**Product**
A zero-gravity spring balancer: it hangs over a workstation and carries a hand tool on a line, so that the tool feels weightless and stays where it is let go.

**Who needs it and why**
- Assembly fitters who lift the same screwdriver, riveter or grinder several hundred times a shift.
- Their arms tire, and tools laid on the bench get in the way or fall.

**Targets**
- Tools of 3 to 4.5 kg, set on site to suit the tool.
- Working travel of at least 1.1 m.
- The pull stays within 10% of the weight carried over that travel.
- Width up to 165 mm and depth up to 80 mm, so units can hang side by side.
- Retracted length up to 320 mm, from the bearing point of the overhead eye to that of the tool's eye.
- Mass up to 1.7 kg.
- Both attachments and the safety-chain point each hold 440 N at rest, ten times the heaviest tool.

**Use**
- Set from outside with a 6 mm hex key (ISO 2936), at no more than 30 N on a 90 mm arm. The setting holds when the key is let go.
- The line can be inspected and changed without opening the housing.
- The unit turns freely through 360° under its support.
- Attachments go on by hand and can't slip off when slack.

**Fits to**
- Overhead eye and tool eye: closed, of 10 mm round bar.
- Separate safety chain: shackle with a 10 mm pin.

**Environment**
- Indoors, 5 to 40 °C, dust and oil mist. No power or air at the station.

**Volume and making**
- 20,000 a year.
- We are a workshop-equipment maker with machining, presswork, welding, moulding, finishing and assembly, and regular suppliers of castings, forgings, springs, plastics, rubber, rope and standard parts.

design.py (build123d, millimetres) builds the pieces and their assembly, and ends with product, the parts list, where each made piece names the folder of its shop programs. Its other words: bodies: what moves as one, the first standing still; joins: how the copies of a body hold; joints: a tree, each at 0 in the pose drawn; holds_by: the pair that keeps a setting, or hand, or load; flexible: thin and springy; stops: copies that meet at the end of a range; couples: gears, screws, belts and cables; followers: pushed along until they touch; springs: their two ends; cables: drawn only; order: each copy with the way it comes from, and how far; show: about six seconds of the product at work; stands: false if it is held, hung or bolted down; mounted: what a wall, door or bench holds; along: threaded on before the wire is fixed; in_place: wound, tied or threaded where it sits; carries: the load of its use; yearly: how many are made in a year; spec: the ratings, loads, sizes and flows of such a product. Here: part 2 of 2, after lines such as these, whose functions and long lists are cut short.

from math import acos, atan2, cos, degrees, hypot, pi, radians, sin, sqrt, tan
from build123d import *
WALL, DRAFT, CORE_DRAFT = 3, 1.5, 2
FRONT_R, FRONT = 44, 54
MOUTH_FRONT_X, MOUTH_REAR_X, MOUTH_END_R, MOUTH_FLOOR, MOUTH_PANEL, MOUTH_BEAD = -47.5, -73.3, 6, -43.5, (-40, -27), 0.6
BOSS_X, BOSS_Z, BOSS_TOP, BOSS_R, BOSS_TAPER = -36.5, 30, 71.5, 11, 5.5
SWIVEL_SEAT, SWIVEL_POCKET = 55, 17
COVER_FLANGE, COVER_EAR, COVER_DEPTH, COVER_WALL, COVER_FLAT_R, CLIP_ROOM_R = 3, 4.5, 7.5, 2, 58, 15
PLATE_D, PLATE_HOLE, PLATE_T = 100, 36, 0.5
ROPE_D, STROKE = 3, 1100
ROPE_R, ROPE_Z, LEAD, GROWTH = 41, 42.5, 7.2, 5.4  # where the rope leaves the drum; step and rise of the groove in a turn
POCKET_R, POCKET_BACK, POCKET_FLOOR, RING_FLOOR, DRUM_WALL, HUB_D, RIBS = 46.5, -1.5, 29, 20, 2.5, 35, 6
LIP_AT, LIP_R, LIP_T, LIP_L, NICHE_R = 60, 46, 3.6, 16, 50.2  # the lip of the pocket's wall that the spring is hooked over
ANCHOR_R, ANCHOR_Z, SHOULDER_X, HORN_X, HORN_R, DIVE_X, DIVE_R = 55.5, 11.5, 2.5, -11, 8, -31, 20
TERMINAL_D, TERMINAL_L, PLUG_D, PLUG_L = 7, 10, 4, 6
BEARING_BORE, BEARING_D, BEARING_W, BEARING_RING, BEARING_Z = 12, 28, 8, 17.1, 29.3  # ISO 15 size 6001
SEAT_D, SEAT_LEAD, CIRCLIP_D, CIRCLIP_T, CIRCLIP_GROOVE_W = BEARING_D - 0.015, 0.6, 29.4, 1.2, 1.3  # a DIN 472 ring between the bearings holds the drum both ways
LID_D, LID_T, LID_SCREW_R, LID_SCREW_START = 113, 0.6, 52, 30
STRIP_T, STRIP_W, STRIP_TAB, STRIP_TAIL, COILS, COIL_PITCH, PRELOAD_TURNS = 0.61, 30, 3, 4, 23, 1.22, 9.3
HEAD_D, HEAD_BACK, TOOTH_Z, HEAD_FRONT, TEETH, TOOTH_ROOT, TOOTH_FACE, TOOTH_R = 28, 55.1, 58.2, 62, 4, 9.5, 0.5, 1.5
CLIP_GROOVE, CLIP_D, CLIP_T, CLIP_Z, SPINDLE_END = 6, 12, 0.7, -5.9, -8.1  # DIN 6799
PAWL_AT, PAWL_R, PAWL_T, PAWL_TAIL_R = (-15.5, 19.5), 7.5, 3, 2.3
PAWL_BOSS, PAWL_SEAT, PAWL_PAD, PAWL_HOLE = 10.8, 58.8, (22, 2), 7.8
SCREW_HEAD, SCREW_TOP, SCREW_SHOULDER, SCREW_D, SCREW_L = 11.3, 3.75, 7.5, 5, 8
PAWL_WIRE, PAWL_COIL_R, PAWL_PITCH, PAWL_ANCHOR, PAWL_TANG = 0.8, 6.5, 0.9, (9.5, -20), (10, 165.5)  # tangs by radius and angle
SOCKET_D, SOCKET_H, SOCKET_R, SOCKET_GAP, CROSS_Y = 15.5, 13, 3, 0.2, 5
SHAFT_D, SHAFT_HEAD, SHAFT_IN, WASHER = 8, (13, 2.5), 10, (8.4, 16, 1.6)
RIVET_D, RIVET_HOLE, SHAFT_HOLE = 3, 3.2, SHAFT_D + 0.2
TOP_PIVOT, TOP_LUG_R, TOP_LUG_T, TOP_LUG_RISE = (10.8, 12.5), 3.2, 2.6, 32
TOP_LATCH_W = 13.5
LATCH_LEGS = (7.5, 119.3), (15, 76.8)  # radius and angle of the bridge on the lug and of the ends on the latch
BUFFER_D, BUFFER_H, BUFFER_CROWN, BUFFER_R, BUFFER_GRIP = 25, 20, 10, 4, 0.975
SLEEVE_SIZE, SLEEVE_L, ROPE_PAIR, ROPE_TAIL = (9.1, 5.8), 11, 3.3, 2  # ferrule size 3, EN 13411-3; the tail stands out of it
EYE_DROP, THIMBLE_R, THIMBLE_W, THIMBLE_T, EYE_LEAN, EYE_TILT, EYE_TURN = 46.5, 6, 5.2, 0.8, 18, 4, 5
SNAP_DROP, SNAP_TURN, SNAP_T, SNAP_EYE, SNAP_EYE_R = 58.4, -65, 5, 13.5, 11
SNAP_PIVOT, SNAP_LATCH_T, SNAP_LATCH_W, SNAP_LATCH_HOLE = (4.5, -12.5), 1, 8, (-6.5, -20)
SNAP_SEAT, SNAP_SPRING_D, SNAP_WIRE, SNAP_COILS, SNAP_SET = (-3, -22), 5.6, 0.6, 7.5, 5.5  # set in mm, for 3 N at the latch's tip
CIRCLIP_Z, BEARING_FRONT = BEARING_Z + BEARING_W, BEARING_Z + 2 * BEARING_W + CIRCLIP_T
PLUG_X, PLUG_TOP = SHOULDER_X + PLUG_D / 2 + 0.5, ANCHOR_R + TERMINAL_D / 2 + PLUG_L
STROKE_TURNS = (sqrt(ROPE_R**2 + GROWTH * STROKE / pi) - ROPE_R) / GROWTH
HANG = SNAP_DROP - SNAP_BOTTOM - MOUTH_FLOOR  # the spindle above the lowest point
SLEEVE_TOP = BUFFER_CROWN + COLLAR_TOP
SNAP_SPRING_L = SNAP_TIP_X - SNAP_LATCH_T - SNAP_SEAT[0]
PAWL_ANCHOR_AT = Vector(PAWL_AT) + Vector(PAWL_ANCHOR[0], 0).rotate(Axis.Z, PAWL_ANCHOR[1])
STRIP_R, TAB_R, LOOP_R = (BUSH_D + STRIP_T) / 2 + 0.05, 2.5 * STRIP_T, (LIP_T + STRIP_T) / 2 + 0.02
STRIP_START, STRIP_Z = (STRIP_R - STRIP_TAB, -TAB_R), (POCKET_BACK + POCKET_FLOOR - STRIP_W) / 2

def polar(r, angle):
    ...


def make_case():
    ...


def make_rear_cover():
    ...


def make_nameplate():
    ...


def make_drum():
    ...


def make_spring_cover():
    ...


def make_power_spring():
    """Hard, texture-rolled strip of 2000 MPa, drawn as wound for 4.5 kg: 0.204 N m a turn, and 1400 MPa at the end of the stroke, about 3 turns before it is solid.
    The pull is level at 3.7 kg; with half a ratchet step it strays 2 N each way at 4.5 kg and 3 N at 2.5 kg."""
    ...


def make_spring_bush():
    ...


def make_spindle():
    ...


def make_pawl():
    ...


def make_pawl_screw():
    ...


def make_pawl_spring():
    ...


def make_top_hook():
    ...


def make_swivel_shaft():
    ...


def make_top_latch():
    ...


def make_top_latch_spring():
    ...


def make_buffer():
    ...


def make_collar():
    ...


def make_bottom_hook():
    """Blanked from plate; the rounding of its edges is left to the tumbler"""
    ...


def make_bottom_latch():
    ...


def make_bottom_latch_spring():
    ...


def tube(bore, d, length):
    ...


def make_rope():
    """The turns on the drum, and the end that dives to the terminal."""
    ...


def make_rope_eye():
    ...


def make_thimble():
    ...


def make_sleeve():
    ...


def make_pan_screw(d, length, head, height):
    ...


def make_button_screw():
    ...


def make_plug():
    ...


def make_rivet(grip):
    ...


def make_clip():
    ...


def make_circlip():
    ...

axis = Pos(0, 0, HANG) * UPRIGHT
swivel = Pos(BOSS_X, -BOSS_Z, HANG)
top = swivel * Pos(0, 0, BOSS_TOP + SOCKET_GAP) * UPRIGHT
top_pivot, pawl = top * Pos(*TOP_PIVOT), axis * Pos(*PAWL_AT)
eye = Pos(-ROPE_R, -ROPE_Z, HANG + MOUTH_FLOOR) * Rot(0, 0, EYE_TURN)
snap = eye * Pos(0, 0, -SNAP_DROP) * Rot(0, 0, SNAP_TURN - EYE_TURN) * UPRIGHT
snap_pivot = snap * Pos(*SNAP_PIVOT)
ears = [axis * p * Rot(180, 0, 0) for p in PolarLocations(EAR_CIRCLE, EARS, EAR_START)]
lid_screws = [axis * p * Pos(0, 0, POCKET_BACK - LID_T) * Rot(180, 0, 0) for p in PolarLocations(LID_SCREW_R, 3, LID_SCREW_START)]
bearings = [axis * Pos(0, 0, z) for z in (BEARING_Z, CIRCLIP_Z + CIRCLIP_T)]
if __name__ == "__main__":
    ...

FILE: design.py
    assembly = Compound(children=[
        axis * make_case(),  # Case-1
        axis * make_rear_cover(),  # Rear cover-1
        axis * Pos(0, 0, -COVER_DEPTH - PLATE_T) * make_nameplate(),  # Nameplate-1
        *[p * Pos(0, 0, COVER_EAR) * tube(4.3, 9, 0.5) for p in ears],  # Spring washer
        *[p * Pos(0, 0, COVER_EAR + 0.5) * make_pan_screw(4, 20, 8, 3.1) for p in ears],  # Cover screw
        axis * make_drum(),  # Drum-1
        *[p * tube(BEARING_RING + 0.2, BEARING_D, BEARING_W) for p in bearings],  # Bearing outer ring
        *[p * tube(BEARING_BORE, BEARING_RING, BEARING_W) for p in bearings],  # Bearing inner ring
        axis * Pos(0, 0, CIRCLIP_Z) * make_circlip(),  # Bearing circlip-1
        axis * Rot(0, 0, 180) * make_spring_bush(),  # Spring bush-1
        axis * Rot(0, 0, 180) * Pos(0, 0, STRIP_Z) * make_power_spring(),  # Power spring-1
        axis * Pos(0, 0, POCKET_BACK - LID_T) * make_spring_cover(),  # Spring cover-1
        *[p * make_button_screw() for p in lid_screws],  # Spring cover screw
        axis * make_spindle(),  # Spindle-1
        axis * Pos(0, 0, CLIP_Z - CLIP_T) * make_clip(),  # Spindle clip-1
        pawl * Pos(0, 0, FRONT + PAWL_WIRE) * make_pawl_spring(),  # Pawl spring-1
        pawl * Pos(0, 0, HEAD_FRONT - PAWL_T - 0.1) * make_pawl(),  # Pawl-1
        pawl * Pos(0, 0, PAWL_SEAT) * Rot(0, 0, 20) * make_pawl_screw(),  # Pawl screw-1
        swivel * Pos(0, 0, SWIVEL_SEAT - WASHER[2]) * tube(*WASHER),  # Swivel washer-1
        swivel * Pos(0, 0, SWIVEL_SEAT - WASHER[2]) * make_swivel_shaft(),  # Swivel shaft-1
        top * make_top_hook(),  # Top hook-1
        top * Pos(0, CROSS_Y, SOCKET_D / 2) * make_rivet(SOCKET_D),  # Cross rivet-1
        top_pivot * make_top_latch(),  # Top latch-1
        top_pivot * make_top_latch_spring(),  # Top latch spring-1
        top_pivot * Pos(0, 0, TOP_LATCH_W / 2 + 0.05) * make_rivet(TOP_LATCH_W + 0.1),  # Top latch rivet-1
        axis * make_rope(),  # Rope-1
        axis * Pos(SHOULDER_X, ANCHOR_R, ANCHOR_Z) * Rot(0, 90, 0) * tube(ROPE_D, TERMINAL_D, TERMINAL_L),  # Terminal-1
        axis * Pos(PLUG_X, PLUG_TOP, ANCHOR_Z) * Rot(-90, 0, 0) * make_plug(),  # Rope plug-1
        eye * make_rope_eye(),  # Rope eye-1
        eye * make_buffer(),  # Buffer-1
        eye * Pos(0, 0, -BUFFER_CROWN) * make_collar(),  # Collar-1
        eye * Pos(ROPE_PAIR / 2, 0, -SLEEVE_TOP) * make_sleeve(),  # Sleeve-1
        eye * Pos(0, 0, -EYE_DROP) * Rot(0, EYE_TILT, 0) * make_thimble(),  # Thimble-1
        snap * make_bottom_hook(),  # Bottom hook-1
        snap * Pos(*SNAP_SEAT) * Rot(0, 90, 0) * make_bottom_latch_spring(),  # Bottom latch spring-1
        snap_pivot * make_bottom_latch(),  # Bottom latch-1
        snap_pivot * Pos(0, 0, SNAP_LATCH_W / 2 + 0.05) * make_rivet(SNAP_LATCH_W + 0.1),  # Bottom latch rivet-1
    ])


def at(x, y, z):
    """A point given about the spindle, in the room."""
    return [x, -z, HANG + y]


def copies(name, count):
    return [f"{name}-{k + 1}" for k in range(count)]


def snap_at(x, y):
    """A point of the bottom hook, in the room."""
    out = polar(x, SNAP_TURN)
    return at(out.X - ROPE_R, MOUTH_FLOOR - SNAP_DROP + y, ROPE_Z - out.Y)


def top_at(x, y, z=0):
    """A point of the top latch, in the room."""
    return at(BOSS_X + TOP_PIVOT[0] + x, BOSS_TOP + SOCKET_GAP + TOP_PIVOT[1] + y, BOSS_Z + z)


FORWARD, BACK, UP, DOWN = [0, -1, 0], [0, 1, 0], [0, 0, 1], [0, 0, -1]
SNAP_SIDE, SNAP_OUT = list(polar(1, SNAP_TURN - 90)), list(polar(1, SNAP_TURN))
YELLOW, ROPE = "#f7b912 paint", {"bought": "wire rope 3 mm 7x19, galvanised", "material": "steel", "finish": "steel"}
TRAVEL, MOUTH = round(360 * STROKE_TURNS), at(-ROPE_R, MOUTH_FLOOR + 2, ROPE_Z)

product = {
    "name": "Spring tool balancer, 2.5 to 4.5 kg",
    "yearly": 20000,
    "pieces": {
        "Case": {"folder": "case", "material": "aluminium A380", "finish": YELLOW,
                 "threads": [{"male": False, "d": SCREW_D, "pitch": 0.8, "from": [*PAWL_AT, PAWL_SEAT], "to": [*PAWL_AT, FRONT - WALL - PAWL_PAD[1]]}]},
        "Rear cover": {"folder": "rear_cover", "material": "aluminium A380", "finish": YELLOW},
        "Nameplate": {"folder": "nameplate", "material": "aluminium 1050-H14", "finish": "aluminium"},
        "Drum": {"folder": "drum", "material": "aluminium A380", "finish": "aluminium"},
        "Power spring": {"folder": "power_spring", "material": "spring steel", "finish": "steel", "flexible": True},
        "Spring bush": {"folder": "spring_bush", "material": "sintered steel", "finish": "steel"},
        "Spring cover": {"folder": "spring_cover", "material": "steel DC01", "finish": "zinc steel"},
        "Spindle": {"folder": "spindle", "material": "steel C45", "finish": "blackened steel"},
        "Pawl": {"folder": "pawl", "material": "steel DC01", "finish": "blackened steel"},
        "Pawl screw": {"folder": "pawl_screw", "material": "bolt steel 23MnB4", "finish": "zinc steel",
                       "threads": [{"male": True, "d": SCREW_D, "pitch": 0.8, "from": [0, 0, -SCREW_L], "to": [0, 0, -0.8]}]},
        "Pawl spring": {"folder": "pawl_spring", "material": "spring steel", "finish": "blackened steel", "flexible": True},
        "Top hook": {"folder": "top_hook", "material": "aluminium 6061-T6", "finish": YELLOW},
        "Swivel shaft": {"folder": "swivel_shaft", "material": "cold-heading steel C10C", "finish": "zinc steel"},
        "Top latch": {"folder": "top_latch", "material": "steel DC01", "finish": YELLOW},
        "Top latch spring": {"folder": "top_latch_spring", "material": "spring steel", "finish": "blackened steel", "flexible": True},
        "Buffer": {"folder": "buffer", "material": "rubber NBR", "finish": "black rubber"},
        "Collar": {"folder": "collar", "material": "aluminium 6061-T6", "finish": "aluminium"},
        "Bottom hook": {"folder": "bottom_hook", "material": "steel C45", "finish": "zinc steel"},
        "Bottom latch": {"folder": "bottom_latch", "material": "steel DC01", "finish": "zinc steel"},
        "Bottom latch spring": {"folder": "bottom_latch_spring", "material": "spring steel", "finish": "blackened steel"},
        "Cover screw": {"bought": "ISO7045 M4x20"},
        "Spring washer": {"bought": "DIN137 M4"},
        "Spring cover screw": {"bought": "ISO7380 M3x6"},
        "Bearing outer ring": {"bought": "BEARING 6001"},
        "Bearing inner ring": {"bought": "BEARING 6001"},
        "Bearing circlip": {"bought": f"internal circlip DIN 472 {BEARING_D}x{CIRCLIP_T}", "material": "spring steel", "finish": "blackened steel", "grams": 2, "flexible": True},
        "Spindle clip": {"bought": f"DIN6799 {CLIP_GROOVE}"},
        "Swivel washer": {"bought": f"ISO7089 M{SHAFT_D}"},
        "Cross rivet": {"bought": f"RIVET {RIVET_D}x{SOCKET_D}", "finish": YELLOW},
        "Top latch rivet": {"bought": f"RIVET {RIVET_D}x{TOP_LATCH_W + 0.1:g}", "finish": YELLOW},
        "Bottom latch rivet": {"bought": f"RIVET {RIVET_D}x{SNAP_LATCH_W + 0.1:g}"},
        "Rope plug": {"bought": f"ISO4026 M{PLUG_D}x{PLUG_L}"},
        "Rope": ROPE,
        "Rope eye": ROPE,
        "Terminal": {"bought": "round stop sleeve for 3 mm wire rope", "material": "aluminium", "finish": "aluminium", "grams": 1},
        "Sleeve": {"bought": "oval swage sleeve for 3 mm wire rope", "material": "aluminium", "finish": "aluminium", "grams": 2},
        "Thimble": {"bought": "thimble for 3 mm wire rope", "material": "steel", "finish": "zinc steel", "grams": 3},
    },
    "bodies": {
        "case": ["Case-1"],
        "spindle": ["Spindle-1", "Spring bush-1", "Spindle clip-1", *copies("Bearing inner ring", 2)],
        "drum": ["Drum-1", "Bearing circlip-1", "Power spring-1", "Spring cover-1", *copies("Spring cover screw", 3), *copies("Bearing outer ring", 2), "Rope-1", "Terminal-1", "Rope plug-1"],
        "pawl": ["Pawl-1"],
        "top hook": ["Top hook-1", "Swivel shaft-1", "Cross rivet-1", "Top latch rivet-1", "Top latch spring-1"],
        "top latch": ["Top latch-1"],
        "bottom hook": ["Rope eye-1", "Buffer-1", "Collar-1", "Sleeve-1", "Thimble-1", "Bottom hook-1", "Bottom latch rivet-1", "Bottom latch spring-1"],
        "bottom latch": ["Bottom latch-1"],
    },
    "joins": [["Nameplate-1", "Rear cover-1", "glue"], *[[ring, "Drum-1", "press"] for ring in copies("Bearing outer ring", 2)],
              ["Pawl screw-1", "Case-1", "glue"], *[[screw, "Drum-1", "glue"] for screw in ["Rope plug-1", *copies("Spring cover screw", 3)]],  # threadlocker
              ["Rope-1", "Drum-1", "linked"], ["Terminal-1", "Rope-1", "crimp"], ["Sleeve-1", "Rope eye-1", "crimp"], ["Buffer-1", "Collar-1", "press"],
              ["Buffer-1", "Rope eye-1", "press"], ["Bottom hook-1", "Thimble-1", "linked"]],  # the hook swings freely in the thimble
    "joints": [
        {"name": "drum", "type": "hinge", "on": "case", "moves": "drum", "at": at(0, 0, CIRCLIP_Z), "axis": FORWARD, "range": [0, TRAVEL]},
        # The rope's exit travels 31 mm along the mouth as it pays out; a turn past the stroke it lies round the anchor's horn and stops the drum
        {"name": "rope", "type": "cord", "on": "case", "moves": "bottom hook", "at": MOUTH, "axis": DOWN, "range": [0, STROKE]},
        {"name": "tension", "type": "hinge", "on": "case", "moves": "spindle", "at": at(0, 0, FRONT - WALL), "axis": BACK, "holds_by": ["Pawl-1", "Spindle-1"]},
        # A thumb lifts the pawl clear of the teeth; no stop ends its swing there
        {"name": "pawl", "type": "hinge", "on": "case", "moves": "pawl", "at": at(*PAWL_AT, HEAD_FRONT - PAWL_T / 2), "axis": FORWARD, "range": [0, 20]},
        {"name": "swivel", "type": "hinge", "on": "case", "moves": "top hook", "at": at(BOSS_X, BOSS_TOP, BOSS_Z), "axis": UP},
        {"name": "top latch", "type": "hinge", "on": "top hook", "moves": "top latch", "at": top_at(0, 0), "axis": FORWARD, "range": [0, 44]},
        {"name": "bottom latch", "type": "hinge", "on": "bottom hook", "moves": "bottom latch", "at": snap_at(*SNAP_PIVOT), "axis": [-v for v in SNAP_SIDE], "range": [0, 33]},
    ],
    "stops": [{"joint": "rope", "at": 0, "between": ["Buffer-1", "Case-1"]}, {"joint": "top latch", "at": 0, "between": ["Top latch-1", "Top hook-1"]},
              {"joint": "bottom latch", "at": 0, "between": ["Bottom latch-1", "Bottom hook-1"]}],
    "couples": [{"follows": "rope", "drive": "drum", "ratio": STROKE / TRAVEL, "drum": "Drum-1"}],  # the mean of 0.72 to 1.04 mm a degree
    "followers": [{"joint": "pawl", "between": ["Pawl-1", "Spindle-1"], "toward": -1}],
    "springs": [
        {"copy": "Power spring-1", "from": ["spindle", at(-STRIP_START[0], TAB_R, STRIP_Z + STRIP_W / 2)], "to": ["drum", at(*list(Vector(LIP_R + LOOP_R, -STRIP_TAIL).rotate(Axis.Z, LIP_AT))[:2], STRIP_Z + STRIP_W / 2)]},
        {"copy": "Pawl spring-1", "from": ["case", at(PAWL_ANCHOR_AT.X, PAWL_ANCHOR_AT.Y, FRONT - 2)], "to": ["pawl", at(*list(Vector(PAWL_AT) + polar(*PAWL_TANG))[:2], HEAD_FRONT - 1.5)]},
        {"copy": "Top latch spring-1", "from": ["top hook", top_at(*polar(*LATCH_LEGS[0]))], "to": ["top latch", top_at(*polar(*LATCH_LEGS[1]) + Vector(0, 0, TOP_LATCH_W / 2 - 1.3))]},
        {"copy": "Bottom latch spring-1", "from": ["bottom hook", snap_at(*SNAP_SEAT)], "to": ["bottom latch", snap_at(SNAP_SEAT[0] + SNAP_SPRING_L, SNAP_SEAT[1])]},
    ],
    "cables": [{"d": ROPE_D, "finish": "steel", "through": [["case", MOUTH, DOWN], ["bottom hook", at(-ROPE_R, MOUTH_FLOOR - SLEEVE_TOP, ROPE_Z), DOWN]]},
               {"d": ROPE_D, "finish": "steel", "through": [["case", at(-ROPE_R, 0, ROPE_Z), DOWN], ["case", MOUTH, DOWN]]}],
    "order": [
        {"put": ["Case-1"]},
        {"group": "swivel", "steps": [{"put": ["Swivel shaft-1"]}, {"put": ["Swivel washer-1"], "from": UP, "travel": 30}]},
        {"put": ["@swivel"], "path": [[0, 0, -28], [0, 45, 0]]},
        {"group": "top hook", "steps": [{"put": ["Top hook-1"]}, {"put": ["Top latch spring-1"], "from": [1, 0, 0.3], "travel": 20},
                                        {"put": ["Top latch-1"], "path": [[0, 0, -1], [4, 0, -12], [20, 0, 0]]}, {"put": ["Top latch rivet-1"], "from": FORWARD, "travel": 20}]},
        {"put": ["@top hook"], "from": UP, "travel": 15},
        {"put": ["Cross rivet-1"], "from": FORWARD, "travel": 20},
        {"group": "rope", "steps": [{"put": ["Rope-1"]}, {"put": ["Terminal-1"], "from": [1, 0, 0], "travel": 15}]},
        {"group": "drum", "steps": [
            {"put": ["Drum-1"]}, {"put": ["Bearing circlip-1"], "from": FORWARD, "travel": 15},
            *[{"put": [f"Bearing outer ring-{k}", f"Bearing inner ring-{k}"], "from": side, "travel": 40} for k, side in ((1, BACK), (2, FORWARD))],
            # The spring is pressed in from its keeper band, which stays behind; it lies slack on the wall until the key winds it, after the pawl is fitted
            {"put": ["Spring bush-1"], "from": BACK, "travel": 35}, {"put": ["Power spring-1"], "from": BACK, "travel": 35},
            {"put": ["Spring cover-1"], "from": BACK, "travel": 10}, {"put": copies("Spring cover screw", 3), "from": BACK, "travel": 10},
            {"put": ["@rope"], "in_place": "wound"}, {"put": ["Rope plug-1"], "from": UP, "travel": 12}]},
        {"put": ["Spindle-1"], "from": FORWARD, "travel": 70},
        {"put": ["@drum"], "from": BACK, "travel": 60},  # turned on the spindle until the bush, in view from behind, drops onto the flats
        {"put": ["Rear cover-1"], "from": BACK, "travel": 10},
        {"put": copies("Spring washer", 3), "from": BACK, "travel": 5},
        {"put": copies("Cover screw", 3), "from": BACK, "travel": 25},
        {"put": ["Spindle clip-1"], "path": [[-7.5, 0, 0], [0, 6, 0]]},
        {"put": ["Nameplate-1"], "from": BACK, "travel": 5},
        # The rope's free end is led out of the mouth and through buffer and collar before the eye is swaged
        {"group": "bottom hook", "steps": [
            {"put": ["Bottom hook-1"]}, {"put": ["Bottom latch spring-1"], "from": SNAP_SIDE, "travel": 10},
            {"put": ["Bottom latch-1"], "path": [[0, 0, 3.5], [30 * v for v in SNAP_OUT]]}, {"put": ["Bottom latch rivet-1"], "from": SNAP_SIDE, "travel": 12},
            {"put": ["Thimble-1"], "in_place": "opened"}, {"put": ["Rope eye-1"], "in_place": "threaded"}, {"put": ["Sleeve-1"], "along": "Rope eye-1"},
            {"put": ["Collar-1"], "from": UP, "travel": 35}, {"put": ["Buffer-1"], "from": UP, "travel": 25}]},
        {"put": ["@bottom hook"], "from": DOWN, "travel": 50},
        {"put": ["Pawl spring-1"], "from": FORWARD, "travel": 12},
        {"put": ["Pawl-1"], "from": FORWARD, "travel": 10},
        {"put": ["Pawl screw-1"], "from": FORWARD, "travel": 15},
    ],
    "show": [{"move": {"tension": 195}, "seconds": 1.3}, {"move": {"bottom latch": 30, "top latch": 35}, "seconds": 0.5}, {"move": {"bottom latch": 0, "top latch": 0}, "seconds": 0.4},
             {"move": {"drum": 730}, "seconds": 2}, {"move": {"drum": 0}, "seconds": 2}],
    "carries": [{"on": ["Bottom hook-1"], "newtons": 44}],
    "stands": False,
    "mounted": ["Top hook-1"],
    "spec": {"size": [147, 68.5, None], "grams": 1690, "mates": [["Spindle-1", "hex key 6"]],
             "work": [{"drive": "drum", "by": "spring", "out": "rope", "travel": STROKE, "newtons": 44}],
             "loads": [{"on": "Bottom hook-1", "newtons": 44, "way": DOWN}, {"joint": "tension", "newton_metres": 2.8}]},
}
